We need a prosthetic foot with its own ankle for people who weigh up to 100 kg and walk steadily indoors and round town (activity level K2). They struggle on ramps, kerbs and gravel, where a stiff foot throws the knee about. The sole should come flat soon after the heel lands, so give it at least 12° toe-down. It should lean at least 6° to either side, and twist as much about the shin. Going toe-up it has to stop firmly by 6°, so the wearer can lean on the forefoot. It returns to neutral by itself, with no power.

The first one is a right foot, size 26. That's 260 mm long, for a normal-width shoe with a 10 mm heel, and it should look like a foot, toes included. The leg above ends in the usual four-screw receiver, so the top has to be the standard male pyramid: 16.5 mm across at the top, sides leaning in 13° toward the root, on a spherical seat of 25 mm radius. Keep the top of the pyramid within 130 mm of the floor, and make sure a key still reaches the receiver's screws with the foot on. The whole thing should weigh less than 1 kg.

For strength, take a 1,350 N peak at the heel and again at the toes in normal walking. It then has to pass ISO 22675 at the 100 kg level: 2,240 N proof, 3,360 N ultimate and two million steps. Expect rain and sweat. A prosthetist must be able to take the ankle out and put it back with hand tools, without harming the foot. We expect to build 3,000 a year.

The designer's answer:

**What one step asks of the ankle**

I put the ankle axis 66 mm ahead of the back of the heel. Heel strike acts 34 mm behind it: 1,350 N × 0.034 m = 46 Nm toe-down. Toe-off acts about 214 mm from the heel: 1,350 N × 0.148 m = 200 Nm toe-up. The front needs a stop and the rear needs only a spring.

**Letting it lean and twist**

| Ankle | At this load | Verdict |
|---|---|---|
| Rubber block bonded between plates, 74 × 44 mm | 200 Nm / 40,200 mm³ = 5 MPa, in tension at the rear bond every step; no firm stop | out |
| Plain hinge with two bumpers | carries the load, but neither leans nor twists | out |
| Spherical bearing on a cross pin, between two bumpers | all three motions about one point | chosen |

The upper body is a fork over a 22 mm lug on the base. A front bumper and stop stand 24 mm ahead of the pivot; the rear bumper's line of force passes 24 mm behind it.

**The pivot carries five times the step**

At toe-off the hood presses down with 200 Nm / 0.024 m = 8.3 kN, so the pivot carries 8.3 − 1.35 = 7.0 kN. Rubber bushes alone would see 7,000 / (2 × 12.5 × 5.6) = 50 MPa. A stainless GE10 spherical bearing takes the load instead. Its ratings have to clear 7.0 kN dynamic, and 17.4 kN static for the ultimate load.

The 10 mm pin bends by 3.5 kN × 14.6 mm = 51 Nm, or 520 MPa over 98 mm³. That calls for steel at 48 HRC, which yields near 1,300 MPa.

Beside the bearing, two short polyurethane bushes centre lean and twist. I estimate 10 to 15 Nm at 7°. There the lug lands flat on the 7° cone of an acetal washer. Bearing ball, bushings and washers stack to 27.8 mm in a 28 mm slot.

**Stopping the shin at 5°**

A solid polyurethane front bumper of 27 × 17.2 mm would carry 8.3 kN / 401 mm² = 21 MPa and keep creeping. I make it a sleeve round a hard block. The sleeve gives about 40 Nm by 5°. The hood then lands on the block, which takes 160 Nm / 0.024 m = 6.7 kN, or 41 MPa on its chamfered top. Cotton-phenolic laminate, loaded across its plies, breaks only above some 200 MPa, and the ultimate load brings 117 MPa. At full lean the hood lands on the block's edge; that pressure is still to be worked out.

The rear bumper is solid rubber and takes 46 Nm / 0.024 m = 1.9 kN. Both bumpers are preloaded, so they centre the ankle in swing.

**A leaf that is stressed evenly**

A carbon leaf would be lighter, by an estimated 90 g, and more supple, but needs a lay-up and a sound seat for the bolt. I choose a 7075-T6 forging with the seat in one piece and accept the mass and stiffness.

A uniform 6 mm leaf would see about 450 MPa at the slit's end. Mine tapers from 14 mm there to 4.7 mm at the tips. The inner half peaks some 160 to 180 mm from the heel, near 675 N × 59 mm / 243 mm³ = 164 MPa. If one half steps alone, that doubles to 330 MPa, still under the forging's yield of some 440 MPa; how many such steps it lasts has yet to be calculated. The 6 mm slit lets the halves bend separately and ends 11 mm ahead of the seat.

**Joining leg, ankle and foot**

The pyramid is steel, pushed into the aluminium dome from below. Its 31 × 26 mm flange cannot pull through, and its outline stops it turning. The shank sees 200 Nm / 852 mm³ = 235 MPa at its relief, before any notch effect.

One M10 bolt holds ankle to leaf. At 30 Nm it pulls 30 / (0.18 × 0.010) = 16.7 kN. Toe-off needs 1,350 × 114 / 34 = 4.5 kN to stop the foot tipping about the seat's nose, and the ultimate load 11.3 kN. A spigot centres the ankle and two keys clock it.

The pivot stands 77 mm above the floor. With the receiver square, a straight key's centre line then passes 5 mm over the rim.

**Pieces and how they are made**

At 3,000 a year forging dies and moulds are reasonable, and small round metal parts come from bar.

| Piece | Material | Process, and what it asks |
|---|---|---|
| Foam foot | polyurethane foam | poured round the bonded core; parts at the widest line |
| Blade | 7075-T6 | forged with 3° draft; seat and slit milled, then peened |
| Ankle base, upper body | 7075-T6 | forged with 2° draft; working faces milled, bored, coated |
| Heel cushion | softer foam | poured, lidded; 5° draft |
| Tip pads, sole plug | natural rubber; foam | die cut; flat |
| Rim clip | polypropylene | injection moulded; notches save slides |
| Pyramid, pin | stainless 420 | turned, milled, hardened, ground |
| End caps | stainless 303 | turned, drilled |
| Plain bushings | phosphor bronze | turned, reamed |
| Elastic bushes, front bumper | TPU | injection moulded |
| Side washers | acetal | injection moulded |
| Stop block | phenolic laminate | milled from plate, plies level |
| Rear bumper | natural rubber | compression moulded; parts at its widest ring |

Bought: stainless GE10 bearing, M10 thread insert, M10 × 25 bolt and washer, stainless M4 cap screws and M3 set screws. There are no cables or hoses.

**Putting it together and taking it apart**

1. Bond cushion and pads to the leaf, and foam the foot round them.
2. Press the pyramid into the upper body from below.
3. Fit insert, bearing, bushes and bumpers to the base.
4. Hold the fork down against the bumpers' preload, push the pin through, and lock it with set screws and caps.
5. Lower the ankle onto its seat, bolt it through the sole, then fit plug and rim clip.

For service, the plug comes out, one bolt is undone and the ankle lifts out through the rim clip.

**Check against the brief**

| Target | Verdict |
|---|---|
| 12° toe-down | room for 15°; the rear bumper's stiffness is to be tested |
| 6° lean and twist | met one at a time, 7° each way; together they share the 7° |
| Firm stop by 6° toe-up | 5° as drawn, but up to 7° from a rest angle that is 2° out, a miss until the rear pockets are mended as below; at full lean the hood first touches at about 2° |
| 260 mm long, 10 mm heel | met; shoe fit to be tried |
| Standard pyramid | met as drawn: 16.5 mm across the top, 13° sides, 25 mm seat radius |
| Pyramid top within 130 mm | met, 115.5 mm |
| Key access | met with the receiver square; tilted several degrees, it needs a ball-end key |
| Under 1 kg | 740 g budgeted; dense foam could bring it to an estimated 870 g; to be weighed |
| Proof, ultimate, two million steps | the pyramid's neck holds proof and ultimate by the sum below; all three to be tested |
| Rain and sweat | the bearing and the cap and set screws are stainless; the foot bolt and its washer are only zinc-plated, and renewed at service; the bumpers are open to dirt; to be tested |
| Ankle out with hand tools | met: a 6 mm key undoes the bolt, and the 47 mm wide fork passes the clip's 51.6 mm opening |

Weak spots that stay open:
- At the ultimate load the pin reaches about 1,300 MPa, its yield, so it may stay bent. If it cracks in the test, it must be thicker.
- The leaf is stiff: its tips rise only about 4 mm at toe-off, by estimate. A walking trial has to show whether that is enough.
- The lip ahead of the front bumper is only about 0.9 mm thick. I must work out its stress under the sleeve's push, and lengthen the base if it is too high.
- The rear pockets stay as forged, so the rest angle can vary by a degree or two. The pyramid trims the shin's angle, but not the travel to the stop. The pockets must be milled, or the rear bumper shimmed, to hold the rest angle within 1°.

**What the pyramid's neck bears**

The pyramid's neck and root have the least fatigue margin. I estimate 650 MPa at the neck if it took all 200 Nm, in steel that breaks near 1,050 MPa. The dome stays dry, because friction under the receiver helps.

The neck takes less, for the receiver sits on a ball and can only turn about the ball's centre. Its screws prevent that with a push on the pyramid, which passes at most 33.2 mm from that centre and 10.1 mm from the neck's. Of the 3,360 N × 0.148 m = 497 Nm at the ultimate load, the neck gets 497 × 10.1 / 33.2 = 151 Nm, or 650 × 151 / 200 = 490 MPa. The screws' upward pull, an estimated 15 kN over 110 mm², adds 140 MPa. That makes 630 MPa, and less at the proof load.

**Steel that would rust**

A plain-steel GE10, rated 8.6 kN dynamic and 21.6 kN static, would carry the load but rust in rain and sweat, and so would blackened screws. The bearing is therefore stainless, still PTFE lined, and the cap and set screws are stainless too. The foot bolt and its washer stay zinc-plated, as a stainless bolt could seize in its stainless insert. Both are renewed whenever the ankle comes out.

The model names no make for the bearing yet. It has to be one whose ratings clear 7.0 kN dynamic and 17.4 kN static, and whose liner lasts two million steps by its maker's wear sum, and that choice holds up release.

design.py (build123d, millimetres) builds the pieces and their assembly, and ends with product, the parts list, where each made piece names the folder of its shop programs. Its other words: bodies: what moves as one, the first standing still; joins: how the copies of a body hold; joints: a tree, each at 0 in the pose drawn; holds_by: the pair that keeps a setting, or hand, or load; stops: copies that meet at the end of a range; order: each copy with the way it comes from, and how far; show: about six seconds of the product at work; stands: false if it is held, hung or bolted down; mounted: what a wall, door or bench holds; bends: pressed aside as the other moves; part_of: the larger machine; in_place: wound, tied or threaded where it sits; limbs: a latch, tab or flap that bends as part of its piece; carries: the load of its use; yearly: how many are made in a year; spec: the ratings, loads, sizes and flows of such a product; turn: leaves its place by turning; drives: what moves each axis. Part 1 of 2:

FILE: design.py
"""Prosthetic foot, size 26 right, with its multiaxial ankle fitted: foam over a split blade, and a forked pivot between two bumpers."""

import math
from bisect import bisect
from functools import cache

from build123d import *


# ---- Foot: x from the heel, y toward the big toe, z from the floor under the ball
HEEL_RISE = 10
ANKLE_X = 66
RIM_X, RIM_Z, RIM_FULLNESS = 64.5, 94, 2.15
ROW_PITCH = 20
# The last, from the heel to the toes' roots. A row: outer edge, inner edge, sole, instep, y of the crest,
# z of the widest line, and how full the section is above, at the outer sole and under the arch.
LAST = [
    (-30, 29, 10, 66, 0, 34, 2.1, 2.4, 2.7),
    (-32, 33, 10, 73, 0, 32, 2.1, 2.5, 2.8),
    (-34, 34, 10, 77, 1, 29, 2.1, 3.0, 2.6),
    (-36, 34, 10, 83, 3, 25, 2.1, 3.2, 2.2),
    (-41, 34, 7, 84, 6, 21, 2.1, 3.6, 2.0),
    (-47, 35, 4, 78, 8, 17, 2.0, 3.8, 2.0),
    (-51, 36, 1, 64, 10, 14, 2.0, 3.8, 2.2),
    (-52, 38, 0, 50, 10, 12, 2.1, 3.8, 2.8),
    (-50, 40, 0, 38, 11, 11, 2.2, 3.4, 3.2),
    (-39, 38, 1, 25, 11, 11, 2.3, 3.2, 3.2),
    (-27, 33, 1, 18, 8, 11, 2.3, 3.0, 3.0),
]
LAST_ROUND, LAST_END, END_FULLNESS = 32, 237, 2.2
# A toe: x of its tip, length of its rounded end, and four rows (outer edge, inner edge, underside, top) from root to nail.
TOES = [
    (260, 17, [(12, 38, 2, 33), (13, 39, 1, 28), (13, 39, 1, 27), (12, 39, 3, 28)]),
    (259, 15, [(-10, 12, 3, 33), (-9, 13, 2, 29), (-9, 15, 2, 26), (-8, 17, 3, 24)]),
    (252, 15, [(-24, -4, 3, 33), (-25, -4, 2, 30), (-27, -4, 2, 26), (-27, -4, 2, 21)]),
    (237, 14, [(-36, -18, 3, 33), (-38, -20, 2, 31), (-42, -22, 1, 26), (-43, -23, 2, 18)]),
    (214, 12, [(-47, -30, 4, 28), (-52, -34, 2, 29), (-53, -36, 1, 26), (-52, -38, 1, 20)]),
]
TOE_L, TOE_ROOT, TOE_WIDEST, TOE_FULLNESS = 70, 30, 0.38, (2.2, 2.6, 2.6)
LEG_X, LEG_HALF_L, LEG_HALF_W, LEG_FADE = 62, 49, 31.5, 19
INSTEP_BLEND, ROOT_BLEND, WEB_BLEND, CREASE_BLEND = 36, 10, 26, 2.5
PROFILE_POINTS, PROFILE_STEP, CURVE_WEIGHT, TOE_FAN = 56, 1.5, 14, (-19, 11)
NAILS = [(245.5, 24.5, 15, 17), (251, 3, 10, 12), (243.5, -16.5, 10, 12), (230.5, -34.5, 7.5, 9), (208.5, -46.5, 6, 7)]  # x, y, length, width
NAIL_BED, NAIL_GROOVE, NAIL_ROOT, NAIL_EDGE, NAIL_FULLNESS = 0.9, 0.7, -0.5, 0.3, 2.5

# ---- Rim clip and the well that it lines
CLIP_HALF_L, CLIP_HALF_W, OPENING_HALF_L, OPENING_HALF_W = 52, 32.3, 45, 26
CLIP_EDGE, CLIP_CROWN, CLIP_WALL, CLIP_DEPTH, CLIP_DRAFT = 0.8, 2.4, 1.6, 8, 1.5
BARB, BARB_H, BARB_RAMP, CLIP_GRIP = 1.3, 3.5, 2.5, 0.7  # a barb under each notch, and a skirt that stretches the foam
NOTCH_X, NOTCH_W = (8, 22.5, 36, 44.5), 2.6

# ---- Core of the foot
SEAT_Z, SEAT_H, SEAT_FILLET = 54, 3, 2.8  # the seat stands so high that a key passes over the rim to the receiver's set screws
FLOOR_RISE, FLOOR_GAP = 2, 0.8  # the foam stands a little proud round the seat, clear of the ankle's base
BOSS_D, BOSS_H, BOLT_HOLE_D = 25, 5, 11  # under the bolt's washer
PEG_D, PEG_H, PEG_PLAY, PEG_X, PEG_Y = 4, 3, 0.1, 38, 14  # the cushion's pegs enter two holes in the blade
BLADE_T, BLADE_TIP_T, BLADE_TIP_Z = 6, 4.7, 9
BLADE_TAPER = [(113, 14), (138, 9.4), (160, 7.3), (180, 5.9), (200, 5)]  # x and thickness, for an even stress at toe-off
BLADE_Z = SEAT_Z - SEAT_H - BLADE_T
BLADE_HEEL, BLADE_KNEE, BLADE_BELLY, BLADE_SHOULDER, BLADE_BALL, BLADE_TIPS = 17, 80, (100, 36), 104, 192, (218, 228)
BLADE_HALF_W, BLADE_EDGES, BLADE_FLARE, BLADE_TIP_R, BLADE_DRAFT = 28, (-33, 29), 165, 7, 3
SLIT_X, SLIT_Y, SLIT_W = 114, -2, 6  # it ends ahead of the seat, where the leaf is thickest
PAD_L, PAD_W, PAD_T, PAD_R, PAD_PROUD = 22, 24, 1.5, 8, 2
PIP_D, PIP_H, PIP_PITCH, PIP_DRAFT = 4, 1, 12, 20  # two under each prong locate its pad
CUSHION_X, CUSHION_HALF_W, CUSHION_H, CUSHION_DRAFT = (14, 50), 21, (28, 21), 5
SOLE_HOLE_D, PLUG_SEAT_D, PLUG_H, PLUG_SQUEEZE = 22, 25, 8, 3
BOLT_D, BOLT_L, WASHER_D, WASHER_BORE, WASHER_T = 10, 25, 20, 10.5, 2  # ISO 7380 M10, grade 10.9, and ISO 7089

# ---- Ankle: x and z from the pivot
TOE_DOWN, TOE_UP, SIDE_TILT, TOE_BEND = 15, 5, 7, 4  # degrees; it twists as far as it tilts
PIVOT_H = 23
PIVOT_Z = SEAT_Z + PIVOT_H
DRAFT, PUNCH_DRAFT, PUNCH_R, STOCK = 2, 5, 2, 1  # of the forgings
BASE_X, BASE_HALF_L = -2.8, 36.8
BASE_HALF_W, BASE_FULLNESS = 22, 2.6
BASE_LIP, BASE_PEAK, BASE_TAIL = (35, -15.5), (18.5, -5.3), (-41, -11.1)
BASE_HOLLOW = [(16.5, -10), (13, -14.3), (8, -17), (0, -18), (-11, -17.5), (-25, -15.2)]
BASE_STEPS, EDGE_R = [(-35, -19), (-33.5, -22)], 0.8
KEY_X, KEY_L, KEY_H = 17, 8, 5
FLUTE_X, FLUTE_Y, FLUTE_R, FLUTE_LEAN = 19.5, 19, 8, 3.5  # a shallow hollow runs from each notch up to the lip's peak
KEY_Y, KEY_W, KEY_PLAY, NOTCH_R = 14.5, 3, 0.2, 1.5  # the seat's keys stand in the base's notches
SPIGOT_D, SPIGOT_H, SPIGOT_PLAY = 20, 2.5, 0.1  # centres the ankle on its seat and gives the thread its depth
LUG_SHOULDER, LUG_FOOT, LUG_HAUNCH, LUG_HEEL, LUG_FILLET, SHOULDER_FILLET = -7.5, (19, -20), -9.5, -22, 3, 2
LUG_R, LUG_HALF_W, FACE_R = 14.2, 11, 17.5
BUSH_SEAT_D, SHOULDER_D, SHOULDER_W = 19.5, 17, 1
INSERT_D, INSERT_PITCH, INSERT_L, INSERT_SUNK = 14, 1, 10, 0.5
INSERT_TAPPED = INSERT_SUNK + INSERT_L + 1.5 * INSERT_PITCH  # with the tap's lead
INSERT_DRILLED = INSERT_TAPPED + 1.5 * INSERT_PITCH

FORK_HALF_W = 23
SLOT_HALF_W, SLOT_L, SLOT_TOP, SLOT_REAR, SLOT_CORNER = 14, 32, 12.6, 9, 4.2
WINDOW_X, WINDOW_W, WINDOW_TOP = -15, 16, 13.5  # a square window opens the rear bumper's pocket toward the lug, with blunt edges for the rubber to bulge past
STOP_X, STOP_Z = 18.4, 2  # the hood's underside, which lies level at full toe-up
CHEEK_R, CHEEK_CORNER, HOOD_TIP, WING_ANGLE = 12.5, (18.7, 2.6), (36, 4.1), 42
DOME_R, DOME_Z, DOME_D = 25, 5.5, 39.5  # seat of the modular pyramid receiver
HOOD = [(0, 33.8, 21.1), (6, 32.8, 20.9), (12, 29.7, 20.65), (16.5, 26.3, 20.45), (20.5, 22.5, 20.3)]  # z, nose, half width
HOOD_FULLNESS, BLEND_R = 2.5, 1.2
WING = [(-14, -46), (14, -34), (25, -24.6)]  # z, x of its round end
WING_ROUND, CHEEK_FLAT, CHEEK_NOSE, CHEEK_TAPER = 31, 8, (19.6, 20.8), 22
LEDGE_X = (25, 8, 0, -9, -14, -22, -36)
LEDGE = [(0, (2, 11, 14, 18, 20.3, 22.6, 25)), (10, (2, 11, 13.5, 14.5, 16.8, 21.3, 26.5)), (18, (1, 10.8, 12.6, 11.9, 13.6, 19.8, 30)), (24, (-1, 8.6, 11.1, 10, 11.3, 18.3, 31))]  # y, heights
GROOVE_W, GROOVE_Y, GROOVE_Z = 7.2, 15.8, 12
SET_SCREW_Y, SET_SCREW_D, SET_SCREW_L = 17.5, 3, 6  # ISO 4026 M3 under each groove

# Male pyramid of the modular prosthetic system
PYRAMID_TOP, PYRAMID_AF, PYRAMID_SLOPE, PYRAMID_FACE, PYRAMID_ROOT_R = 38.5, 16.5, 13, 9.6, 1
PYRAMID_CORNER_D, PYRAMID_NECK_D, PYRAMID_NECK_Z, PYRAMID_HOLE_D, PYRAMID_CHAMFER = 19.8, 15.8, 29.2, 7, 0.8
SHANK_D, SHANK_TOP = 21, 28.2
FLANGE_L, FLANGE_W, FLANGE_R, FLANGE_Z, FLANGE_T = 31, 26, 11.5, 19, 3  # longest fore and aft, where the walking moment acts
POCKET_FILLET, RELIEF_R, RELIEF, BORE_CHAMFER = 1, 1, 0.2, 0.9
FLANGE_CHAMFER = POCKET_FILLET  # clears the pocket's corner, so that the flange seats on its face

PIN_D, PIN_THREAD, PIN_DRILLED, TAP_DRILL, PIN_FLAT, PIN_FLAT_L = 10, 9, 11.5, 3.3, 4.5, 4
CAP_D, CAP_SEAT_D, CAP_RECESS_D, SPANNER_PITCH, SPANNER_D = 15, 15.5, 8, 11, 1.8
CAP_T, CAP_SEAT, CAP_RECESS, SPANNER_DEPTH = 3.2, 3.25, 2.2, 2.2
PIN_HALF_L = FORK_HALF_W - CAP_T
SCREW_D, SCREW_L, SCREW_HOLE_D = 4, 8, 4.5  # ISO 7380 M4
BEARING_D, BALL_D, BALL_W, RACE_W, BEARING_PRESS = 19, 16, 9, 6, 0.02  # ISO 12240-1 GE10, in an N7 seat
BUSHING_D, BUSHING_L = 12.5, 8.5
BUSHING_Y = (BALL_W + BUSHING_L) / 2
RUBBER_L, RUBBER_SET_BACK, RUBBER_SQUEEZE = 5.6, 0.4, 0.5
SIDE_WASHER_D, SIDE_WASHER_BORE, SIDE_PLAY, PLASTIC_PRESS = 24.5, 10.4, 0.2, 0.15
PRESS, RUNNING, SLIP, BOND, STRETCH, LEAD_IN, SMALL_LEAD_IN = 0.04, 0.03, 0.01, 0.05, 0.5, 0.4, 0.3
BUSHING_BORE = PIN_D - SLIP + RUNNING  # F8 on the pin's g6

# The front bumper is a sleeve round a hard stop block; both stand on the floor of one pocket
FRONT_X, FRONT_FLOOR, FRONT_L = 24, -16.5, 17.2
FRONT_W, STOP_L, STOP_W, STOP_DRAFT = 27, 10, 20, 0.5
FRONT_FLOOR_R, FRONT_FOOT_R = 2, 2.5  # the pocket's round corner braces its thin front lip against the sleeve, whose foot clears it
STOP_H = STOP_Z - FRONT_FLOOR
# The rear bumper: rows of height and half length, on an axis that leans toward the pivot
REAR_BUMPER, REAR_SEAT, REAR_LEAN = [(0, 10), (11.5, 10.7), (32, 6.9)], (-27.2, -17), 10
REAR_WIDTH = 1.3  # of its length in plan
FRONT_PRELOAD, REAR_PRELOAD = 0.5, 1.5  # about 350 N each, which balance with the shin upright
POCKET_PLAY, REAR_POCKET = 0.15, 9.5

PIVOT = Pos(ANKLE_X, 0, PIVOT_Z)
SIDES = (Rot(-90, 0, 0), Rot(0, 0, 180) * Rot(-90, 0, 0))
FRONT_AXIS = Pos(FRONT_X, 0, FRONT_FLOOR)
HOOD_FRAME = Rot(0, -TOE_UP, 0)
REAR_AXIS = Pos(REAR_SEAT[0], 0, REAR_SEAT[1]) * Rot(0, REAR_LEAN, 0)
PEG_PLACES = [(PEG_X, side * PEG_Y) for side in (-1, 1)]
KEY_PLACES = [(ANKLE_X + KEY_X, side * (KEY_Y + KEY_PLAY + KEY_W / 2)) for side in (-1, 1)]
BOSS_Z = BLADE_Z - BOSS_H
PAD_PLACES = [Pos(tip + PAD_PROUD - PAD_L / 2, (edge + SLIT_Y + math.copysign(SLIT_W / 2, edge)) / 2, BLADE_TIP_Z - PAD_T) for tip, edge in zip(BLADE_TIPS, BLADE_EDGES)]
UP = (Align.CENTER, Align.CENTER, Align.MIN)
DOWN = (Align.CENTER, Align.CENTER, Align.MAX)
FAR = 60


def tan(degrees):
    return math.tan(math.radians(degrees))


def polar(r, degrees):
    return r * math.cos(math.radians(degrees)), r * math.sin(math.radians(degrees))


def oval(half_l, half_w, fullness, x=0, z=0, tail=None):
    """A level oval, fuller than an ellipse; with a tail, its rear half is a plain arc of that length."""
    points = []
    for k in range(32):
        c, s = polar(1, 180 + k * 360 / 32)
        n, length = (2, tail) if tail and c < 0 else (fullness, half_l)
        r = (abs(c) ** n + abs(s) ** n) ** (-1 / n)
        points.append(Vector(x + length * r * c, half_w * r * s, z))
    return Face(Wire(Edge.make_spline(points, periodic=True, parameters=list(range(33)))))


def base_outline(grown, z, x=0):
    """The plan of the ankle's base, and of the seat that it stands on."""
    return oval(BASE_HALF_L + grown, BASE_HALF_W + grown, BASE_FULLNESS, x + BASE_X, z)


# ---- The foot's skin: the last, the leg's oval and five toes, blended into one surface


def faired(rows, place):
    """The section at a place between evenly spaced rows, on a cubic B-spline that they guide."""
    k, f = math.floor(place), place % 1
    near = (rows[min(max(k + i, 0), len(rows) - 1)] for i in (-1, 0, 1, 2))
    p, q, s = (1 - f) ** 3 / 6, (3 * f**3 - 6 * f * f + 4) / 6, f**3 / 6
    return [p * a + q * b + (1 - p - q - s) * c + s * d for a, b, c, d in zip(*near)]


def off_section(y, z, end, y0, y1, z0, z1, crest, mid, above, outer, inner):
    """How far a point lies outside a section, which closes as end goes from 0 to 1."""
    across, up = (y - crest) / ((y1 if y > crest else y0) - crest), (z - mid) / ((z1 if z > mid else z0) - mid)
    n = above if z > mid else inner if y > crest else outer
    return (((across**n + up**n) ** (END_FULLNESS / n) + max(end, 0) ** END_FULLNESS) ** (1 / END_FULLNESS) - 1) * math.sqrt((y1 - y0) * (z1 - z0)) / 2


def blend(a, b, width):
    """Two bodies joined by a fillet of that width."""
    return min(a, b) - max(width - abs(a - b), 0) ** 3 / (6 * width**2)


def off_skin(x, y, z, crease):
    last = off_section(y, z, 1 - min(x, LAST_END - x) / LAST_ROUND, *faired(LAST, x / ROW_PITCH - 1))
    leg = ((abs((x - LEG_X) / LEG_HALF_L) ** RIM_FULLNESS + abs(y / LEG_HALF_W) ** RIM_FULLNESS) ** (1 / RIM_FULLNESS) - 1) * LEG_HALF_W + (max(RIM_Z - z, 0) / LEG_FADE) ** 3
    toes = math.inf
    for tip, nose, rows in TOES:
        if tip - x < 2 * TOE_L:
            y0, y1, z0, z1 = faired(rows, (x - tip + TOE_L) / ROW_PITCH)
            end = max(1 - (tip - x) / nose, (tip - TOE_L - x) / TOE_ROOT)
            toes = blend(toes, off_section(y, z, end, y0, y1, z0, z1, (y0 + y1) / 2, z0 + TOE_WIDEST * (z1 - z0), *TOE_FULLNESS), crease)
    return blend(blend(last, leg, INSTEP_BLEND), toes, ROOT_BLEND)


def moved(point, way, by):
    return [p + by * w for p, w in zip(point, way)]


def down_to_skin(point, way, crease=CREASE_BLEND):
    """How far the skin lies under a point, against that way."""
    depth = 0
    while abs(off := off_skin(*moved(point, way, -depth), crease)) > 0.004:
        depth += 0.6 * off
    return depth


def outward(point, ways):
    """The webbed skin's normal in the given directions, and how far the point stands off along it."""
    off = off_skin(*point, WEB_BLEND)
    slopes = [(off_skin(*moved(point, way, 0.01), WEB_BLEND) - off) / 0.01 for way in ways]
    steep = math.hypot(*slopes)
    return [sum(s * way[i] for s, way in zip(slopes, ways)) / steep for i in range(3)], off / steep


def profile(angle):
    """One upright section about the ankle's axis, from the rim to the sole's hole, with the toes still webbed: points, normals and the creases' depth under them."""
    out, up, axis = (*polar(1, angle), 0), (0, 0, 1), (ANKLE_X, 0, RIM_Z)
    line, run = [moved(axis, out, -down_to_skin(axis, out))], [0]
    normal = outward(line[0], (out, up))[0]
    while (left := math.dist(line[-1][:2], axis[:2]) - SOLE_HOLE_D / 4) > 0.05:
        step = min(PROFILE_STEP, left)
        ahead = moved(moved(line[-1], out, step * normal[2]), up, -step * (normal[0] * out[0] + normal[1] * out[1]))
        before, (normal, off) = normal, outward(ahead, (out, up))
        line.append(moved(ahead, normal, -off))
        run.append(run[-1] + step * (1 + 0.6 * normal[2]) * max(1, ahead[0] / TOE_L - 1) + CURVE_WEIGHT * math.dist(before, normal))
    stations = [(line[0], up, 0)]
    for k in range(1, PROFILE_POINTS):
        i = bisect(run, at := run[-1] * k / PROFILE_POINTS) - 1
        point = [a + (b - a) * (at - run[i]) / (run[i + 1] - run[i]) for a, b in zip(line[i], line[i + 1])]
        normal = outward(point, ((1, 0, 0), (0, 1, 0), up))[0]
        stations.append((point, normal, down_to_skin(point, normal)))
    return [*stations, (moved((ANKLE_X, 0, HEEL_RISE), out, SOLE_HOLE_D / 4), up, 0)]


@cache
def skin():
    """The smooth foot, lofted through a fan of sections that lie closest over the toes."""
    angles = [-180]
    while angles[-1] < 176:
        angles.append(angles[-1] + min(0.38 + 0.13 * max(TOE_FAN[0] - angles[-1], angles[-1] - TOE_FAN[1], 0), 9))
    fan = [profile((a + 180) * 360 / (angles[-1] + 180) - 180) for a in angles[:-1]]
    sections = []
    for left, middle, right in zip(fan[-1:] + fan, fan, fan[1:] + fan[:1]):
        points = [Vector(moved(p, n, -(a[2] + 2 * depth + b[2]) / 4)) for a, (p, n, depth), b in zip(left, middle, right)]
        sections.append(Wire(Edge.make_spline(points, parameters=list(range(len(points))))))
    side = Shell.make_loft([*sections, sections[0]]).face()
    return Solid(Shell([side, *(Face(Wire(edge)) for edge in side.edges() if edge.is_closed)]))


def nail(x, y, length, width, root, edge, way):
    """A nail's outline, drawn up or down by way from a face that follows the toe; root and edge are that face's heights over the skin."""
    top = lambda u, v: SEAT_Z - down_to_skin((x + u * length, y + v * width, SEAT_Z), (0, 0, 1))
    spots = (-0.52, -0.26, 0, 0.26, 0.52)
    crown = [[(x + u * length, y + v * width, top(u, 0) + top(0, v) - top(0, 0) + (root + edge) / 2 + u * (edge - root)) for v in spots] for u in spots]
    slab = Solid.extrude(Face.make_surface_from_array_of_points(crown, min_deg=3, max_deg=4), (0, 0, way))
    return slab & Solid.extrude(Pos(0, y) * oval(length / 2, width / 2, NAIL_FULLNESS, x), (0, 0, SEAT_Z))


def rim_section(z, grown):
    """The opening's oval, grown by that much, at a height over the foam's rim."""
    return oval(OPENING_HALF_L + grown, OPENING_HALF_W + grown, RIM_FULLNESS, z=z)


def drafted(z, grown):
    return rim_section(z, grown + z * tan(CLIP_DRAFT))


def barb_sections(tight=0.0):
    """A barb from the flange down: its stem, its shoulder and its lead-in. Above and below its groove the foam is that much tighter."""
    shoulder = BARB_H - CLIP_DEPTH
    return [rim_section(CLIP_CROWN + 1, CLIP_WALL - 0.1 - tight), rim_section(shoulder, CLIP_WALL + 0.05 - tight), rim_section(shoulder - 0.3, CLIP_WALL + BARB),
            rim_section(BARB_RAMP - CLIP_DEPTH, CLIP_WALL + BARB - 0.05), rim_section(-CLIP_DEPTH, CLIP_WALL - tight)]


@cache
def well():
    """The room for the ankle, with the groove that the clip's barbs catch in, and a recess in its floor that leaves the seat bare."""
    with BuildPart() as room:
        loft([*barb_sections(CLIP_GRIP), drafted(SEAT_Z + FLOOR_RISE - RIM_Z, CLIP_WALL - CLIP_GRIP)], ruled=True)
        loft([base_outline(FLOOR_GAP + z * tan(CLIP_DRAFT), SEAT_Z + z - RIM_Z, ANKLE_X - RIM_X) for z in (0, 2 * FLOOR_RISE)])
    return room.part.moved(Pos(RIM_X, 0, RIM_Z))


@cache
def outer_foot():
    with BuildPart() as foot:
        add(skin())
        add([nail(*size, -NAIL_BED, -NAIL_BED, 8) for size in NAILS], mode=Mode.SUBTRACT)
        add([nail(x, y, length - 2 * NAIL_GROOVE, width - 2 * NAIL_GROOVE, NAIL_ROOT, NAIL_EDGE, -3) for x, y, length, width in NAILS])
    return foot.part


def sole_hole():
    """The way to the bolt, with a shoulder for the plug."""
    with BuildPart() as hole:
        Cylinder(SOLE_HOLE_D / 2, BOSS_Z, align=UP)
        Cylinder(PLUG_SEAT_D / 2, HEEL_RISE + PLUG_H, align=UP)
    return hole.part.moved(Pos(ANKLE_X, 0, 0))


@cache
def foot_core():
    """All that stands in the mould when the foot is foamed, as one body."""
    with BuildPart() as core:
        add(split_blade())
        add([heel_wedge(), *(place * pad_blank() for place in PAD_PLACES)])
    return core.part


def make_foam_foot():  # 45 Shore A
    with BuildPart() as foot:
        add(outer_foot())
        add([well(), sole_hole()], mode=Mode.SUBTRACT)
        add(foot_core(), mode=Mode.SUBTRACT)
    return foot.part


def notch_slabs():
    """The notches, right across the clip; they narrow downward by the draft."""
    with BuildPart() as slabs:
        with BuildSketch(Plane.XZ):
            with Locations(*[(side * x, 0) for x in NOTCH_X for side in (-1, 1)]):
                Polygon(*[(side * (NOTCH_W / 2 + z * tan(CLIP_DRAFT)), z) for side, z in ((-1, -2 * CLIP_DEPTH), (1, -2 * CLIP_DEPTH), (1, CLIP_DEPTH), (-1, CLIP_DEPTH))], align=None)
        extrude(amount=FAR, both=True)
    return slabs.part


def clip_barbs():
    with BuildPart() as barbs:
        loft(barb_sections(), ruled=True)
        add(notch_slabs(), mode=Mode.INTERSECT)
        Box(3 * FAR, 3 * FAR, FAR, align=DOWN, mode=Mode.INTERSECT)
    return barbs.part


@cache
def clip_opening():
    with BuildPart() as opening:
        loft([drafted(CLIP_CROWN + 1, 0), drafted(-CLIP_DEPTH - 1, 0)])
    return opening.part


def clip_notches():
    """Windows across the flange, through which the mould forms the barbs."""
    with BuildPart() as notches:
        add(notch_slabs())
        loft(barb_sections(), ruled=True, mode=Mode.SUBTRACT)
    return notches.part


def make_rim_clip():
    with BuildPart() as clip:
        loft([oval(CLIP_HALF_L, CLIP_HALF_W, RIM_FULLNESS), oval(CLIP_HALF_L - 0.1, CLIP_HALF_W - 0.1, RIM_FULLNESS, z=CLIP_EDGE), rim_section(CLIP_CROWN, CLIP_WALL - 0.4)], ruled=True)
        loft([drafted(0, CLIP_WALL - 0.1), drafted(-CLIP_DEPTH, CLIP_WALL - 0.1)])
        add(clip_notches(), mode=Mode.SUBTRACT)
        add(clip_barbs())
        add(clip_opening(), mode=Mode.SUBTRACT)
    return clip.part


# ---- The core


def blade_underside():
    with BuildLine() as line:
        Line((0, BLADE_Z), (BLADE_KNEE, BLADE_Z))
        Spline((BLADE_KNEE, BLADE_Z), BLADE_BELLY, (BLADE_BALL, BLADE_TIP_Z), tangents=[(1, 0), (1, 0)])
        Line((BLADE_BALL, BLADE_TIP_Z), (BLADE_TIPS[1] + 1, BLADE_TIP_Z))
    return line.line


def blade_plan(z):
    """The outline with both tips, narrowing upward by the draft; the outer prong ends within the slit's width."""
    inset = (z - BLADE_TIP_Z) * tan(BLADE_DRAFT)
    sides = []
    for tip, edge, side in zip(BLADE_TIPS, BLADE_EDGES, (-1, 1)):
        waist, outer = side * (BLADE_HALF_W - inset), edge - side * inset
        sides.append([(BLADE_HEEL + inset, waist), (BLADE_SHOULDER, waist), (BLADE_FLARE, outer), (tip - inset, outer), (tip - inset, SLIT_Y - SLIT_W / 6 + inset)])
    radii = (BLADE_HALF_W - 3 - inset, FAR, FAR, BLADE_TIP_R - inset)
    with BuildSketch(Plane.XY.offset(z)) as plan:
        with BuildLine():
            FilletPolyline(*sides[0], *sides[1][::-1], radius=[*radii, SLIT_W / 2 + inset, BLADE_TIP_R - inset, *radii[::-1]], close=True)
        make_face()
    return plan.sketch


def on_underside(x):
    """The plane that touches the blade's sloping underside at x, on the slit's line."""
    curve = blade_underside().edges().sort_by(Axis.X)[1]
    if x >= BLADE_BALL:
        return Plane((x, SLIT_Y, BLADE_TIP_Z))
    at = curve.param_at_point(curve.intersect(Axis((x, 0), (0, 1, 0)))[0])
    (_, z, _), (run, rise, _) = curve @ at, curve % at
    return Plane((x, SLIT_Y, z), x_dir=(0, 1, 0), z_dir=(-rise * math.copysign(1, run), 0, abs(run)))


@cache
def blade_blank(stock=0.0):
    """The leaf with the ankle's seat on top, which has that much stock, and the bolt's boss below."""
    top, front = BLADE_Z + BLADE_T, BLADE_TIPS[1] + 1
    back = [on_underside(x).offset(thickness).origin for x, thickness in BLADE_TAPER]
    with BuildPart() as blade:
        loft([blade_plan(BLADE_TIP_Z - 1).face(), blade_plan(top + 1).face()], ruled=True)
        with BuildSketch(Plane.XZ):
            with BuildLine():
                add(blade_underside())
                Polyline((0, BLADE_Z), (0, top), (BLADE_SHOULDER, top))
                Spline((BLADE_SHOULDER, top), *[(p.X, p.Z) for p in back], (front, BLADE_TIP_Z + BLADE_TIP_T), tangents=[(1, 0), (1, 0)])
                Line((front, BLADE_TIP_Z + BLADE_TIP_T), (front, BLADE_TIP_Z))
            make_face()
        extrude(amount=FAR, both=True, mode=Mode.INTERSECT)
        loft([base_outline((SEAT_Z - z) * tan(BLADE_DRAFT), z, ANKLE_X) for z in (top - 1, SEAT_Z + stock)])
        fillet(blade.edges(Select.NEW), SEAT_FILLET)
        with BuildSketch(Plane.XY.offset(BOSS_Z)):
            with Locations((ANKLE_X, 0)):
                Circle(BOSS_D / 2)
        extrude(amount=BOSS_H + 1, taper=-BLADE_DRAFT)
        fillet(blade.edges(Select.NEW), EDGE_R)
    return blade.part


def seat_keys(stock=0.0):
    with BuildPart() as keys:
        with BuildSketch(Plane.XY.offset(SEAT_Z)):
            with Locations(*KEY_PLACES):
                RectangleRounded(KEY_L - KEY_PLAY + 2 * stock, KEY_W + 2 * stock, EDGE_R + stock)
        extrude(amount=KEY_H - NOTCH_R, taper=BLADE_DRAFT if stock else 0)
        if not stock:
            chamfer(keys.edges().group_by(Axis.Z)[-1], LEAD_IN)
    return keys.part


def blade_pips():
    with BuildPart() as pips:
        with Locations(*(place * Pos(0, 0, PAD_T) for place in PAD_PLACES)), GridLocations(0, PIP_PITCH, 1, 2):
            Cone(PIP_D / 2 - PIP_H * tan(PIP_DRAFT), PIP_D / 2, PIP_H, align=DOWN)
    return pips.part


@cache
def split_blade():
    with BuildPart() as blade:
        add([blade_blank(), seat_keys()])
        with BuildSketch():
            with Locations((BLADE_TIPS[1], SLIT_Y)):
                SlotCenterToCenter(2 * (BLADE_TIPS[1] - SLIT_X), SLIT_W)
        extrude(amount=FAR, mode=Mode.SUBTRACT)
    return blade.part


def make_blade():
    with BuildPart() as blade:
        add([split_blade(), blade_pips()])
        with Locations((ANKLE_X, 0, SEAT_Z)):
            CounterBoreHole(BOLT_HOLE_D / 2, (SPIGOT_D + SPIGOT_PLAY) / 2, SPIGOT_H + LEAD_IN)
            Cone((SPIGOT_D + SPIGOT_PLAY) / 2, (SPIGOT_D + SPIGOT_PLAY) / 2 + LEAD_IN, LEAD_IN, align=DOWN, mode=Mode.SUBTRACT)
        with Locations(*PEG_PLACES):
            Cylinder(PEG_D / 2, FAR, align=UP, mode=Mode.SUBTRACT)
    return blade.part


def tube(outer, inner, length, lead_in=0.0):
    """A plain ring about z, centred on its middle."""
    with BuildPart() as ring:
        Cylinder(outer / 2, length)
        Hole(inner / 2)
        if lead_in:
            chamfer(ring.edges().filter_by(GeomType.CIRCLE), lead_in)
    return ring.part


@cache
def heel_wedge():
    back, front = CUSHION_X
    with BuildPart() as cushion:
        with BuildSketch(Plane.XY.offset(BLADE_Z)) as plan:
            with Locations(((back + front) / 2, 0)):
                Rectangle(front - back, 2 * CUSHION_HALF_W)
            fillet(plan.vertices().group_by(Axis.X)[0], CUSHION_HALF_W - 2)
            fillet(plan.vertices().group_by(Axis.X)[-1], 5)
        extrude(amount=-CUSHION_H[0], taper=CUSHION_DRAFT)
        split(bisect_by=Plane((front, 0, BLADE_Z - CUSHION_H[1]), z_dir=(-tan(20), 0, 1)))
        fillet(cushion.edges().filter_by(lambda e: e.bounding_box().max.Z < BLADE_Z - 1), 3)
    return cushion.part


def make_heel_cushion():  # a wedge of softer foam, 30 Shore A
    with BuildPart() as cushion:
        add(heel_wedge())
        with Locations(*[(x, y, BLADE_Z) for x, y in PEG_PLACES]):
            Cylinder((PEG_D - PEG_PLAY) / 2, PEG_H, align=UP)
        chamfer(cushion.edges().group_by(Axis.Z)[-1], LEAD_IN)
    return cushion.part


def pad_blank():
    with BuildPart() as pad:
        with BuildSketch():
            RectangleRounded(PAD_L, PAD_W, PAD_R)
        extrude(amount=PAD_T)
    return pad.part


def make_tip_pad():  # keeps a prong's edge from cutting the foam
    with BuildPart() as pad:
        add(pad_blank())
        with GridLocations(0, PIP_PITCH, 1, 2):
            Hole(PIP_D / 2)
    return pad.part


def make_sole_plug():
    with BuildPart() as plug:
        Cylinder((PLUG_SEAT_D + PLUG_SQUEEZE) / 2, PLUG_H, align=UP)
    return plug.part


# ---- The ankle


def rear_bumper_body(grown=0.0, short=0.0):
    top = REAR_BUMPER[-1][0] - short
    with BuildPart() as body:
        for z, r in REAR_BUMPER:
            with BuildSketch(Plane.XY.offset(min(z, top))):
                Ellipse(r + grown, r * REAR_WIDTH + grown)
        loft(ruled=True)
        fillet(body.edges().sort_by(Axis.Z)[-1], PUNCH_R)
    return body.part


def make_front_bumper():  # 95 Shore A; it gives 40 N m up to the stop, where it is squeezed by an eighth of its height. Drawn at its free height
    with BuildPart() as bumper:
        with BuildSketch():
            SlotOverall(FRONT_W + STRETCH, FRONT_L + STRETCH, rotation=90)
        extrude(amount=STOP_H + FRONT_L, taper=DRAFT)
        split(bisect_by=Plane(FRONT_AXIS.inverse() * HOOD_FRAME).offset(STOP_Z + FRONT_PRELOAD), keep=Keep.BOTTOM)
        fillet(bumper.faces().sort_by(Axis.Z)[-1].edges(), EDGE_R)
        fillet(bumper.edges().group_by(Axis.Z)[0], FRONT_FOOT_R)
        with BuildSketch():
            SlotOverall(STOP_W, STOP_L, rotation=90)
        extrude(amount=STOP_H + FRONT_L, taper=STOP_DRAFT, mode=Mode.SUBTRACT)
    return bumper.part


def make_stop_block():
    with BuildPart() as block:
        with BuildSketch():
            SlotOverall(STOP_W, STOP_L, rotation=90)
        extrude(amount=STOP_H)
        chamfer(block.faces().filter_by(Plane.XY).edges(), SMALL_LEAD_IN)
    return block.part


def make_rear_bumper():  # solid, 85 Shore A; it alone carries the heel's moment, 1.9 kN at heel strike. Drawn at its free height
    return rear_bumper_body()


def base_plate():
    sole = -PIVOT_H - STOCK
    with BuildPart() as plate:
        with BuildSketch(Plane.XZ) as side:
            with BuildLine():
                Polyline(BASE_TAIL, (BASE_TAIL[0], sole), (BASE_LIP[0], sole), BASE_LIP, BASE_PEAK)
                Spline(BASE_PEAK, *BASE_HOLLOW, BASE_TAIL)
            make_face()
            fillet(side.vertices().sort_by(Axis.Y)[-1], 2 * EDGE_R)
        extrude(amount=FAR, both=True)
        loft([base_outline((BASE_LIP[1] - z) * tan(DRAFT), z) for z in (sole - 1, 0)], mode=Mode.INTERSECT)
        wall = plate.faces().sort_by(lambda face: face.bounding_box().diagonal * face.bounding_box().size.Z)[-1]
        fillet([edge for edge in wall.edges() if edge.bounding_box().min.Z > sole + 1], EDGE_R)
    return plate.part


@cache
def base_forging():
    """The base as forged, with stock under its sole, round the spigot and on the lug's faces."""
    with BuildPart() as base:
        with BuildSketch(Plane.XZ) as side:
            with BuildLine():
                crown = CenterArc((0, 0), LUG_R, DRAFT, 180 - 2 * DRAFT)
                Polyline(crown @ 1, (LUG_HAUNCH * tan(DRAFT) - LUG_R, LUG_HAUNCH), (LUG_HEEL, LUG_FOOT[1]), LUG_FOOT, (LUG_FOOT[0], LUG_SHOULDER), (LUG_R - LUG_SHOULDER * tan(DRAFT), LUG_SHOULDER), crown @ 0)
            make_face()
            fillet([side.vertices().sort_by_distance((x, z))[0] for x, z in ((LUG_R, LUG_SHOULDER), (-LUG_R, LUG_HAUNCH))], SHOULDER_FILLET)
        extrude(amount=FAR, both=True)
        with BuildSketch(Plane.YZ):
            Polygon(*[(side * (LUG_HALF_W + STOCK + (LUG_R - z) * tan(DRAFT)), z) for side, z in ((-1, -FAR), (1, -FAR), (1, FAR), (-1, FAR))], align=None)
        extrude(amount=FAR, both=True, mode=Mode.INTERSECT)
        fillet([edge for edge in base.edges().filter_by(GeomType.ELLIPSE) if edge.bounding_box().max.Z > 1], EDGE_R)
        add(base_plate())
        fillet(base.edges(Select.NEW).filter_by(lambda edge: edge.length > LUG_R and edge.bounding_box().size.Y < 1), LUG_FILLET)
        for z in (0, REAR_POCKET):
            with BuildSketch(Plane(REAR_AXIS).offset(z)):
                with Locations((-z * tan(REAR_LEAN) / 2, 0)):
                    Ellipse(*(REAR_BUMPER[0][1] * share + POCKET_PLAY + z * tan(REAR_LEAN) * 0.9 for share in (1, REAR_WIDTH)))
        loft(mode=Mode.SUBTRACT)
        with Locations(*(Pos(FLUTE_X, side * FLUTE_Y, KEY_H - PIVOT_H) * Rot(side * FLUTE_LEAN, 0, 0) * Pos(0, side * FLUTE_R) for side in (-1, 1))):
            Cylinder(FLUTE_R, FAR, mode=Mode.SUBTRACT)
        with Locations((0, 0, -PIVOT_H - STOCK)):
            Cone(SPIGOT_D / 2 + STOCK, SPIGOT_D / 2 + 1.5 * STOCK, SPIGOT_H, align=DOWN)
    return base.part


def milled_room(length, width, corner, fillet_r):
    """What a bull nose mill leaves: a room under z = 0, whose roof is rounded into its walls."""
    with BuildPart() as room:
        with BuildSketch():
            RectangleRounded(length, width, corner)
        extrude(amount=-FAR)
        fillet(room.edges().group_by(Axis.Z)[-1], fillet_r)
    return room.part


def lug_face():
    """The room that is faced off either side of the lug, where it meets the washers and the cheeks pass."""
    with BuildPart() as room:
        Cylinder(FACE_R, LUG_R, align=UP)
        fillet(room.edges().group_by(Axis.Z)[0], POCKET_FILLET)
    return room.part


def front_pocket():
    """The seat of the front bumper and its stop block, with the floor rounded into the wall."""
    with BuildPart() as pocket:
        with BuildSketch(Plane(FRONT_AXIS)):
            SlotOverall(FRONT_W, FRONT_L, rotation=90)
        extrude(amount=STOP_H)
        fillet(pocket.edges().group_by(Axis.Z)[0], FRONT_FLOOR_R)
    return pocket.part


def make_ankle_base():
    end = -PIVOT_H - SPIGOT_H
    with BuildPart() as base:
        add(base_forging())
        split(bisect_by=Plane.XY.offset(-PIVOT_H))
        with Locations((0, 0, -PIVOT_H)):
            Cylinder(SPIGOT_D / 2, SPIGOT_H, align=DOWN)
        chamfer(base.edges().group_by(Axis.Z)[0], LEAD_IN)
        with Locations(*[(x, 0, z) for x, z in BASE_STEPS]):
            Box(FAR, FAR, FAR, align=(Align.MAX, Align.CENTER, Align.MAX), mode=Mode.SUBTRACT)
        for side in (-1, 1):
            with BuildSketch(Plane.XZ.offset(side * KEY_Y)):
                with Locations((KEY_X, -PIVOT_H)):
                    RectangleRounded(KEY_L, 2 * KEY_H, NOTCH_R)
            extrude(amount=side * KEY_L, mode=Mode.SUBTRACT)
        add(front_pocket(), mode=Mode.SUBTRACT)
        with Locations(*(side * Pos(0, 0, LUG_HALF_W) for side in SIDES)):
            add(lug_face(), mode=Mode.SUBTRACT)
            CounterSinkHole(BUSH_SEAT_D / 2, BUSH_SEAT_D / 2 + LEAD_IN, LUG_HALF_W - RACE_W / 2 - SHOULDER_W, 90)
        with Locations(SIDES[0] * Pos(0, 0, RACE_W / 2 + SHOULDER_W)):
            CounterBoreHole(SHOULDER_D / 2, (BEARING_D - BEARING_PRESS) / 2, RACE_W + SHOULDER_W, LUG_HALF_W)
        with Locations(Pos(0, 0, end) * Rot(180, 0, 0)):
            CounterSinkHole(INSERT_D / 2, INSERT_D / 2 + SMALL_LEAD_IN, INSERT_TAPPED, 90)
            Hole((INSERT_D - INSERT_PITCH) / 2, INSERT_DRILLED)
    return base.part


def under_the_body():
    """All that lies under the hood's edge, the V of the cheeks and the rear wing."""
    front = math.degrees(math.atan2(*CHEEK_CORNER[::-1]) - math.acos(CHEEK_R / math.hypot(*CHEEK_CORNER)))
    rear = Vector(polar(CHEEK_R, -90 - WING_ANGLE))
    wing = rear + Vector(polar(FAR + 20, 180 - WING_ANGLE))
    with BuildPart() as below:
        with BuildSketch(Plane.XZ) as side:
            with BuildLine():
                Polyline(rear, wing, (wing.X, -FAR), (FAR, -FAR), (FAR, HOOD_TIP[1]), HOOD_TIP, CHEEK_CORNER, polar(CHEEK_R, front))
                ThreePointArc(polar(CHEEK_R, front), (0, -CHEEK_R), rear)
            make_face()
        extrude(amount=FAR, both=True)
    return below.part


def strap():
    """The band that forms both cheeks and runs up round the rear bumper."""
    with BuildPart() as band:
        for z, end in WING:
            with BuildSketch(Plane.XY.offset(z)):
                with BuildLine():
                    start, half_w, nose = end + WING_ROUND, FORK_HALF_W - z * tan(DRAFT), tuple(size - z * tan(DRAFT) for size in CHEEK_NOSE)
                    Spline((CHEEK_FLAT, half_w), nose, tangents=[(1, 0), polar(1, -CHEEK_TAPER)])
                    Line((start, half_w), (CHEEK_FLAT, half_w))
                    mirror(about=Plane.XZ)
                    Line(nose, (nose[0], -nose[1]))
                    EllipticalCenterArc((start, 0), WING_ROUND, half_w, start_angle=90, arc_size=180)
                make_face()
        loft()
        for y, heights in [(-y, h) for y, h in LEDGE[:0:-1]] + LEDGE:
            with BuildSketch(Plane.XZ.offset(y)):
                with BuildLine():
                    top = Spline(*zip(LEDGE_X, heights))
                    Polyline(top @ 1, (-FAR, heights[-1]), (-FAR, -FAR), (LEDGE_X[0], -FAR), top @ 0)
                make_face()
        loft(mode=Mode.INTERSECT)
        fillet([edge for edge in band.faces().sort_by(Axis.Z)[-1].edges() if edge.center().X < CHEEK_NOSE[0] - 2], EDGE_R)
        add(under_the_body(), mode=Mode.SUBTRACT)
        fillet([edge for edge in band.edges(Select.NEW) if edge.geom_type != GeomType.LINE and edge.bounding_box().max.X < CHEEK_CORNER[0] + 0.1], EDGE_R)
    return band.part


@cache
def fork_hollow():
    """What the punch leaves: the slot for the lug, with stock on its walls, and the pocket for the rear bumper."""
    with BuildPart() as hollow:
        with BuildSketch(Plane.XZ):
            with BuildLine():
                half_l, top, rear = SLOT_L / 2 - 2 * STOCK, SLOT_TOP - 2 * STOCK, SLOT_REAR - 3 * STOCK
                FilletPolyline((FAR, -FAR), (FAR, STOP_Z), (half_l, STOP_Z), (half_l - 2, top), (2 - half_l, top), (-half_l, rear), (-FAR, rear), (-FAR, -FAR), radius=1.25 * PUNCH_R, close=True)
            make_face()
        extrude(amount=FAR, both=True)
        with BuildSketch(Plane.YZ):
            Polygon(*[(side * (SLOT_HALF_W - STOCK - (z + CHEEK_R) * tan(PUNCH_DRAFT)), z) for side, z in ((-1, -FAR - 1), (1, -FAR - 1), (1, FAR), (-1, FAR))], align=None)
        extrude(amount=FAR + 1, both=True, mode=Mode.INTERSECT)
        fillet([edge for face in hollow.faces().sort_by(Axis.Y)[:: len(hollow.faces()) - 1] for edge in face.edges()], PUNCH_R)
        add(REAR_AXIS * rear_bumper_body(POCKET_PLAY, REAR_PRELOAD))
    return hollow.part


def milled_slot():
    """The thrust faces of both cheeks with the room for the lug and the rear bumper, and the hood's underside, which has no rim, so that it swings freely over the front bumper."""
    width = 2 * SLOT_HALF_W
    with BuildPart() as slot:
        for x, z, length, across in ((0, SLOT_TOP, SLOT_L, width), (WINDOW_X, WINDOW_TOP, WINDOW_W, WINDOW_W), (-FAR / 2, SLOT_REAR, FAR, width), (FAR / 2, STOP_Z, FAR, width), (STOP_X + FAR / 2, STOP_Z, FAR, FAR)):
            with Locations(HOOD_FRAME * Pos(x, 0, z)):
                add(milled_room(length, across, SLOT_CORNER, POCKET_FILLET))
    return slot.part


@cache
def upper_forging():
    with BuildPart() as body:
        loft([oval(nose, half_w, HOOD_FULLNESS, z=z, tail=half_w) for z, nose, half_w in HOOD])
        fillet(body.edges().sort_by(Axis.Z)[-1], 2 * EDGE_R)
        with BuildSketch(Plane.XZ) as dome:
            with Locations((0, DOME_Z)):
                Circle(DOME_R)
            with Locations((0, HOOD[-1][0] - 3)):
                Rectangle(DOME_D / 2, DOME_R, align=Align.MIN, mode=Mode.INTERSECT)
            fillet([v for v in dome.vertices() if v.X > 1 and v.Y > HOOD[-1][0]], 4)
        revolve(axis=Axis.Z)
        fillet(body.edges(Select.NEW), BLEND_R)
        add(under_the_body(), mode=Mode.SUBTRACT)
        add(strap())
        fillet([edge for edge in body.edges(Select.NEW) if edge.bounding_box().max.Z > GROOVE_Z], BLEND_R)
        add(fork_hollow(), mode=Mode.SUBTRACT)
        with BuildSketch(Plane.XY.offset(GROOVE_Z)):
            with Locations(*[(0, side * (GROOVE_Y + GROOVE_W)) for side in (-1, 1)]):
                SlotCenterToCenter(GROOVE_W, GROOVE_W, rotation=90)
        extrude(amount=DOME_R, taper=-DRAFT, mode=Mode.SUBTRACT)
    return body.part

def make_upper_body():
    with BuildPart() as body:
        add(upper_forging())
        add(milled_slot(), mode=Mode.SUBTRACT)
        with Locations((0, 0, FLANGE_Z)):
            add(milled_room(FLANGE_L + BOND, FLANGE_W + BOND, FLANGE_R, POCKET_FILLET), mode=Mode.SUBTRACT)
        with Locations(Pos(0, 0, FLANGE_Z) * Rot(180, 0, 0)):
            CounterSinkHole(SHANK_D / 2, SHANK_D / 2 + BORE_CHAMFER, FLANGE_Z, 90)  # its chamfer clears the round root of the pyramid's flange
        with Locations((0, 0, SHANK_TOP)):
            CounterSinkHole(SHANK_D / 2, SHANK_D / 2 + SMALL_LEAD_IN, 1, 90)  # breaks the keen edge at the ring seam
        with Locations(*(side * Pos(0, 0, FORK_HALF_W) for side in SIDES)):
            CounterBoreHole(PIN_D / 2, CAP_SEAT_D / 2, CAP_SEAT, FORK_HALF_W)
        with Locations(*(side * Pos(0, 0, FORK_HALF_W - CAP_SEAT) for side in SIDES)):
            CounterSinkHole(PIN_D / 2, PIN_D / 2 + SMALL_LEAD_IN, 1, 90)
        with Locations(*[(0, side * SET_SCREW_Y) for side in (-1, 1)]):
            Cylinder(SET_SCREW_D / 2, GROOVE_Z, align=UP, mode=Mode.SUBTRACT)
    return body.part


def pyramid_head():
    """Radius and height along the turned head: the chamfer, the cone of the corners, the neck and the disc that continues the dome."""
    shank = (SHANK_D + PRESS) / 2
    return [(PYRAMID_CORNER_D / 2 - PYRAMID_CHAMFER, PYRAMID_TOP), (PYRAMID_CORNER_D / 2, PYRAMID_TOP - PYRAMID_CHAMFER), (PYRAMID_NECK_D / 2, PYRAMID_NECK_Z), (shank - LEAD_IN / 2, SHANK_TOP + 0.1), (shank, SHANK_TOP - 0.5)]


def make_pyramid():
    hole, shank = PYRAMID_HOLE_D / 2, (SHANK_D + PRESS) / 2  # r6 in the dome's H7
    root, root_z = shank - RELIEF + RELIEF_R, FLANGE_Z + RELIEF_R
    with BuildPart() as pyramid:
        with BuildSketch(Plane.XZ) as section:
            with BuildLine():
                Polyline((hole, FLANGE_Z), (hole, PYRAMID_TOP - PYRAMID_CHAMFER), (hole + PYRAMID_CHAMFER, PYRAMID_TOP), *pyramid_head(), (shank, root_z), (root, root_z), (root, FLANGE_Z), close=True)
            make_face()
            fillet(section.vertices().sort_by_distance(pyramid_head()[2])[0], PYRAMID_ROOT_R)
            with Locations((root, root_z)):
                Circle(RELIEF_R, mode=Mode.SUBTRACT)  # relief for the grinding wheel; it runs round into the flange, whose root bends at every step
        revolve(axis=Axis.Z)
        for turn in (0, 90, 180, 270):
            with BuildSketch(Plane.XZ.rotated((0, 0, turn))) as face:
                with Locations(Location((PYRAMID_AF / 2, PYRAMID_TOP), -PYRAMID_SLOPE) * Pos(0, -PYRAMID_FACE)):
                    RectangleRounded(SHANK_D, SHANK_D, PYRAMID_ROOT_R, align=Align.MIN)
            extrude(amount=SHANK_D, both=True, mode=Mode.SUBTRACT)
        with BuildSketch(Plane.XY.offset(FLANGE_Z)):
            RectangleRounded(FLANGE_L, FLANGE_W, FLANGE_R)
            Circle(hole, mode=Mode.SUBTRACT)
        extrude(amount=-FLANGE_T)  # the receiver's screws draw this flange up against the dome, and its outline keys it there
        chamfer([e for e in pyramid.edges() if abs(e.center().Z - FLANGE_Z) < 0.01 and e.distance_to((0, 0, FLANGE_Z)) > shank + RELIEF_R], FLANGE_CHAMFER)
    return pyramid.part


def make_pivot_pin():  # fast in both cheeks
    with BuildPart() as pin:
        Cylinder((PIN_D - SLIP) / 2, 2 * PIN_HALF_L)
        chamfer(pin.edges().filter_by(GeomType.CIRCLE), LEAD_IN)
        with Locations(*(Rot(turn, 0, 0) * Pos(0, 0, PIN_HALF_L) for turn in (0, 180))):
            Hole(SCREW_D / 2, PIN_THREAD)
            Hole(TAP_DRILL / 2, PIN_DRILLED)
        with Locations(*[(0, -PIN_FLAT, side * PIN_HALF_L) for side in (-1, 1)]):
            Box(PIN_D, PIN_D, 2 * PIN_FLAT_L, align=(Align.CENTER, Align.MAX, Align.CENTER), mode=Mode.SUBTRACT)  # flats for the set screws
    return pin.part


def make_end_cap():
    with BuildPart() as cap:
        Cylinder(CAP_D / 2, CAP_T, align=DOWN)
        chamfer(cap.edges().filter_by(GeomType.CIRCLE), LEAD_IN)
        CounterBoreHole(SCREW_HOLE_D / 2, CAP_RECESS_D / 2, CAP_RECESS)
        with GridLocations(SPANNER_PITCH, 0, 2, 1):
            Hole(SPANNER_D / 2, SPANNER_DEPTH)
    return cap.part


def make_plain_bushing():  # turns on the pin, and spaces the bearing's ball from a side washer
    return tube(BUSHING_D, BUSHING_BORE, BUSHING_L, SMALL_LEAD_IN)


def lug_landing(r):
    """How far from the middle the lug's face stands at full tilt or twist, at that radius from the pin."""
    return LUG_HALF_W * math.hypot(1, tan(SIDE_TILT)) + r * tan(SIDE_TILT)


def make_elastic_bush():  # 85 Shore A, bonded to its bushing; the pair is the spring for tilt and twist, and the bearing between them carries the pivot's load
    with BuildPart() as bush:
        with BuildSketch(Plane.XY.offset(RUBBER_SET_BACK - BUSHING_L / 2)):
            Circle((BUSH_SEAT_D + RUBBER_SQUEEZE) / 2)
        extrude(amount=RUBBER_L)
        chamfer(bush.edges().filter_by(GeomType.CIRCLE), LEAD_IN)
        Cylinder(BUSHING_D / 2, BUSHING_L, mode=Mode.SUBTRACT)
    return bush.part


def make_side_washer():  # caps a bushing's end and runs against a cheek; the lug lands flat on its cone at full tilt or twist, and the chamfer leads the fork over it
    seat, bore, rim = (BUSHING_D - PLASTIC_PRESS) / 2, SIDE_WASHER_BORE / 2, SIDE_WASHER_D / 2
    floor, back = BUSHING_Y + BUSHING_L / 2, SLOT_HALF_W - SIDE_PLAY / 2
    with BuildPart() as washer:
        with BuildSketch(Plane.XZ):
            Polygon((bore, floor), (seat, floor), (seat, lug_landing(seat)), (rim, lug_landing(rim)), (rim, back - 1.5 * LEAD_IN), (rim - 1.5 * LEAD_IN, back), (bore, back), align=None)
        revolve(axis=Axis.Z)
    return washer.part


# ---- Bought parts


def make_bearing_ball():
    with BuildPart() as ball:
        Sphere(BALL_D / 2)
        Box(FAR, FAR, BALL_W, mode=Mode.INTERSECT)
        Hole(PIN_D / 2)
        chamfer(ball.edges().filter_by(GeomType.CIRCLE).group_by(SortBy.RADIUS)[0], SMALL_LEAD_IN)
    return ball.part


def make_bearing_race():
    with BuildPart() as race:
        Cylinder(BEARING_D / 2, RACE_W)
        chamfer(race.edges().filter_by(GeomType.CIRCLE), SMALL_LEAD_IN)
        Sphere((BALL_D + RUNNING) / 2, mode=Mode.SUBTRACT)
    return race.part


def make_thread_insert():
    return tube(INSERT_D, BOLT_D, INSERT_L)


def make_load_washer():
    with BuildPart() as washer:
        Cylinder(WASHER_D / 2, WASHER_T, align=UP)
        Hole(WASHER_BORE / 2)
    return washer.part


def socket(across, top, depth):
    with BuildPart() as key:
        with BuildSketch(Plane.XY.offset(top)):
            RegularPolygon(across / 2, 6, major_radius=False)
        extrude(amount=-depth)
    return key.part


def button_screw(d, length, key):
    """An ISO 7380 screw."""
    rim, crown, head = {4: 3.8, 10: 8.75}[d], 0.4 * d, 0.55 * d
    with BuildPart() as screw:
        with BuildSketch(Plane.XZ):
            with BuildLine():
                Polyline((crown, head), (0, head), (0, -length), (d / 2, -length), (d / 2, 0), (rim, 0), (rim, 0.085 * d))
                RadiusArc((rim, 0.085 * d), (crown, head), -1.1 * d)
            make_face()
        revolve(axis=Axis.Z)
        add(socket(key, head, 0.35 * d), mode=Mode.SUBTRACT)
    return screw.part


def make_foot_bolt():
    return button_screw(BOLT_D, BOLT_L, 6)


def make_cap_screw():
    return button_screw(SCREW_D, SCREW_L, 2.5)


def make_set_screw():
    with BuildPart() as screw:
        Cylinder(SET_SCREW_D / 2, SET_SCREW_L, align=DOWN)
        chamfer(screw.edges().sort_by(Axis.Z)[0], 0.35)
        add(socket(1.5, 0, 2), mode=Mode.SUBTRACT)
    return screw.part


SKIN = "#dca884 plastic"
WEARER, PEAK = 1000, 1350  # newtons: a wearer of 100 kg standing, and at heel strike or on the ball
BALL_X = 180
AT = [ANKLE_X, 0, PIVOT_Z]
TOE_OFF_X = sum(place.position.X for place in PAD_PLACES) / 2
BEARING = "stainless spherical plain bearing GE10, 10 x 19 x 9, PTFE lined, rated above 7.0 kN dynamic and 17.4 kN static"
FLEXION, INVERSION, TWIST = "ankle.turn", "ankle.lean", "ankle.tilt"  # the three axes of the spherical bearing
FLEXED = lambda angle: {FLEXION: angle, "bushings": angle}
PRONGS = {"outer prong": (-FAR, SLIT_Y), "inner prong": (SLIT_Y, FAR)}
BOTH = lambda name: [f"{name}-1", f"{name}-2"]

product = {
    "name": "Prosthetic foot with multiaxial ankle",
    "yearly": 3000,
    "pieces": {
        "Foam foot": {"folder": "foam_foot", "material": "foam", "finish": SKIN},  # self-skinning microcellular polyurethane
        "Rim clip": {"folder": "rim_clip", "material": "PP", "finish": SKIN},
        "Blade": {"folder": "blade", "material": "aluminium 7075-T6", "finish": "black paint"},
        "Heel cushion": {"folder": "heel_cushion", "material": "foam", "finish": "#e8dcb0 plastic"},
        "Tip pad": {"folder": "tip_pad", "material": "rubber NR", "finish": "black rubber"},
        "Sole plug": {"folder": "sole_plug", "material": "foam", "finish": SKIN},
        "Ankle base": {"folder": "ankle_base", "material": "aluminium 7075-T6", "finish": "silver paint"},
        "Upper body": {"folder": "upper_body", "material": "aluminium 7075-T6", "finish": "silver paint"},
        "Pyramid": {"folder": "pyramid", "material": "stainless steel 420", "finish": "steel"},
        "Pivot pin": {"folder": "pivot_pin", "material": "stainless steel 420", "finish": "steel"},
        "End cap": {"folder": "end_cap", "material": "stainless steel 303", "finish": "stainless steel"},
        "Plain bushing": {"folder": "plain_bushing", "material": "phosphor bronze", "finish": "bronze"},
        "Elastic bush": {"folder": "elastic_bush", "material": "TPU", "finish": "black rubber"},
        "Side washer": {"folder": "side_washer", "material": "acetal (POM)", "finish": "black plastic"},
        "Front bumper": {"folder": "front_bumper", "material": "TPU", "finish": "#b07a4c plastic"},
        "Stop block": {"folder": "stop_block", "material": "phenolic laminate", "finish": "#7a4a2a plastic"},
        "Rear bumper": {"folder": "rear_bumper", "material": "rubber NR", "finish": "black rubber"},
        "Bearing ball": {"bought": BEARING, "material": "stainless steel 420", "finish": "stainless steel", "grams": 7},
        "Bearing race": {"bought": BEARING, "material": "stainless steel 420", "finish": "stainless steel", "grams": 5},
        "Thread insert": {"bought": "solid thread insert M10 in M14 x 1, 10 long", "material": "stainless steel 303", "finish": "stainless steel", "grams": 6,
                          "threads": [{"male": male, "d": d, "pitch": pitch, "from": [0, 0, -INSERT_L / 2], "to": [0, 0, INSERT_L / 2]} for male, d, pitch in ((True, INSERT_D, INSERT_PITCH), (False, BOLT_D, 1.5))]},
        "Foot bolt": {"bought": "ISO7380 M10x25", "finish": "zinc steel"},
        "Load washer": {"bought": "ISO7089 M10"},
        "Cap screw": {"bought": "ISO7380 M4x8", "finish": "stainless steel"},
        "Set screw": {"bought": "ISO4026 M3x6", "finish": "stainless steel"},
    },
    "bodies": {
        "shin": ["Upper body-1", "Pyramid-1", "Pivot pin-1", "Bearing ball-1", *BOTH("End cap"), *BOTH("Cap screw"), *BOTH("Set screw")],
        "bushing": [*BOTH("Plain bushing"), *BOTH("Side washer"), *BOTH("Elastic bush")],
        "foot": ["Ankle base-1", "Bearing race-1", "Thread insert-1", "Front bumper-1", "Stop block-1", "Rear bumper-1", "Foam foot-1", "Rim clip-1",
                 "Blade-1", "Heel cushion-1", *BOTH("Tip pad"), "Foot bolt-1", "Load washer-1", "Sole plug-1"],
    },
    "joins": [
        ["Pyramid-1", "Upper body-1", "press"],  # with retaining compound on shank and flange
        ["Bearing race-1", "Ankle base-1", "press"],  # up to its shoulder, with retaining compound
        *[[bush, bushing, "overmould"] for bush, bushing in zip(BOTH("Elastic bush"), BOTH("Plain bushing"))],
        *[[washer, bushing, "press"] for washer, bushing in zip(BOTH("Side washer"), BOTH("Plain bushing"))],
        ["Stop block-1", "Front bumper-1", "press"],
        ["Front bumper-1", "Ankle base-1", "press"],
        *[[copy, "Blade-1", "glue"] for copy in ("Heel cushion-1", *BOTH("Tip pad"))],
        ["Foam foot-1", "Blade-1", "overmould"],  # the foam bonds to cushion and pads as well
        ["Rim clip-1", "Foam foot-1", "snap"],
        ["Sole plug-1", "Foam foot-1", "press"],
    ],
    "joints": [
        {"name": "ankle", "type": "ball", "on": "shin", "moves": "foot", "at": AT, "axis": [0, 1, 0], "holds_by": ["Rear bumper-1", "Upper body-1"],
         "range": {"turn": [-TOE_UP, TOE_DOWN], "tilt": [-SIDE_TILT, SIDE_TILT], "lean": [-SIDE_TILT, SIDE_TILT]}},
        {"name": "bushings", "type": "hinge", "on": "shin", "moves": "bushing", "at": AT, "axis": [0, 1, 0]},  # the bushes' grip in the lug turns them on the pin as the ankle flexes
    ],
    "drives": [],  # the wearer's weight moves every axis
    "stops": [
        {"joint": FLEXION, "at": -TOE_UP, "between": ["Stop block-1", "Upper body-1"]},
        {"joint": FLEXION, "at": TOE_DOWN, "between": ["Rear bumper-1", "Upper body-1"]},
        *[{"joint": joint, "at": side * SIDE_TILT, "between": ["Ankle base-1", "Side washer-1"]} for joint in (INVERSION, TWIST) for side in (-1, 1)],
    ],
    "limbs": [{"name": name, "of": "Blade-1", "box": [[SLIT_X, y0, 0], [BLADE_TIPS[1] + 1, y1, SEAT_Z]], "at": [SLIT_X, SLIT_Y, on_underside(SLIT_X).origin.Z + BLADE_TAPER[0][1] / 2], "axis": [0, -1, 0], "range": [0, TOE_BEND], "with": [pad]}
              for (name, (y0, y1)), pad in zip(PRONGS.items(), BOTH("Tip pad"))],
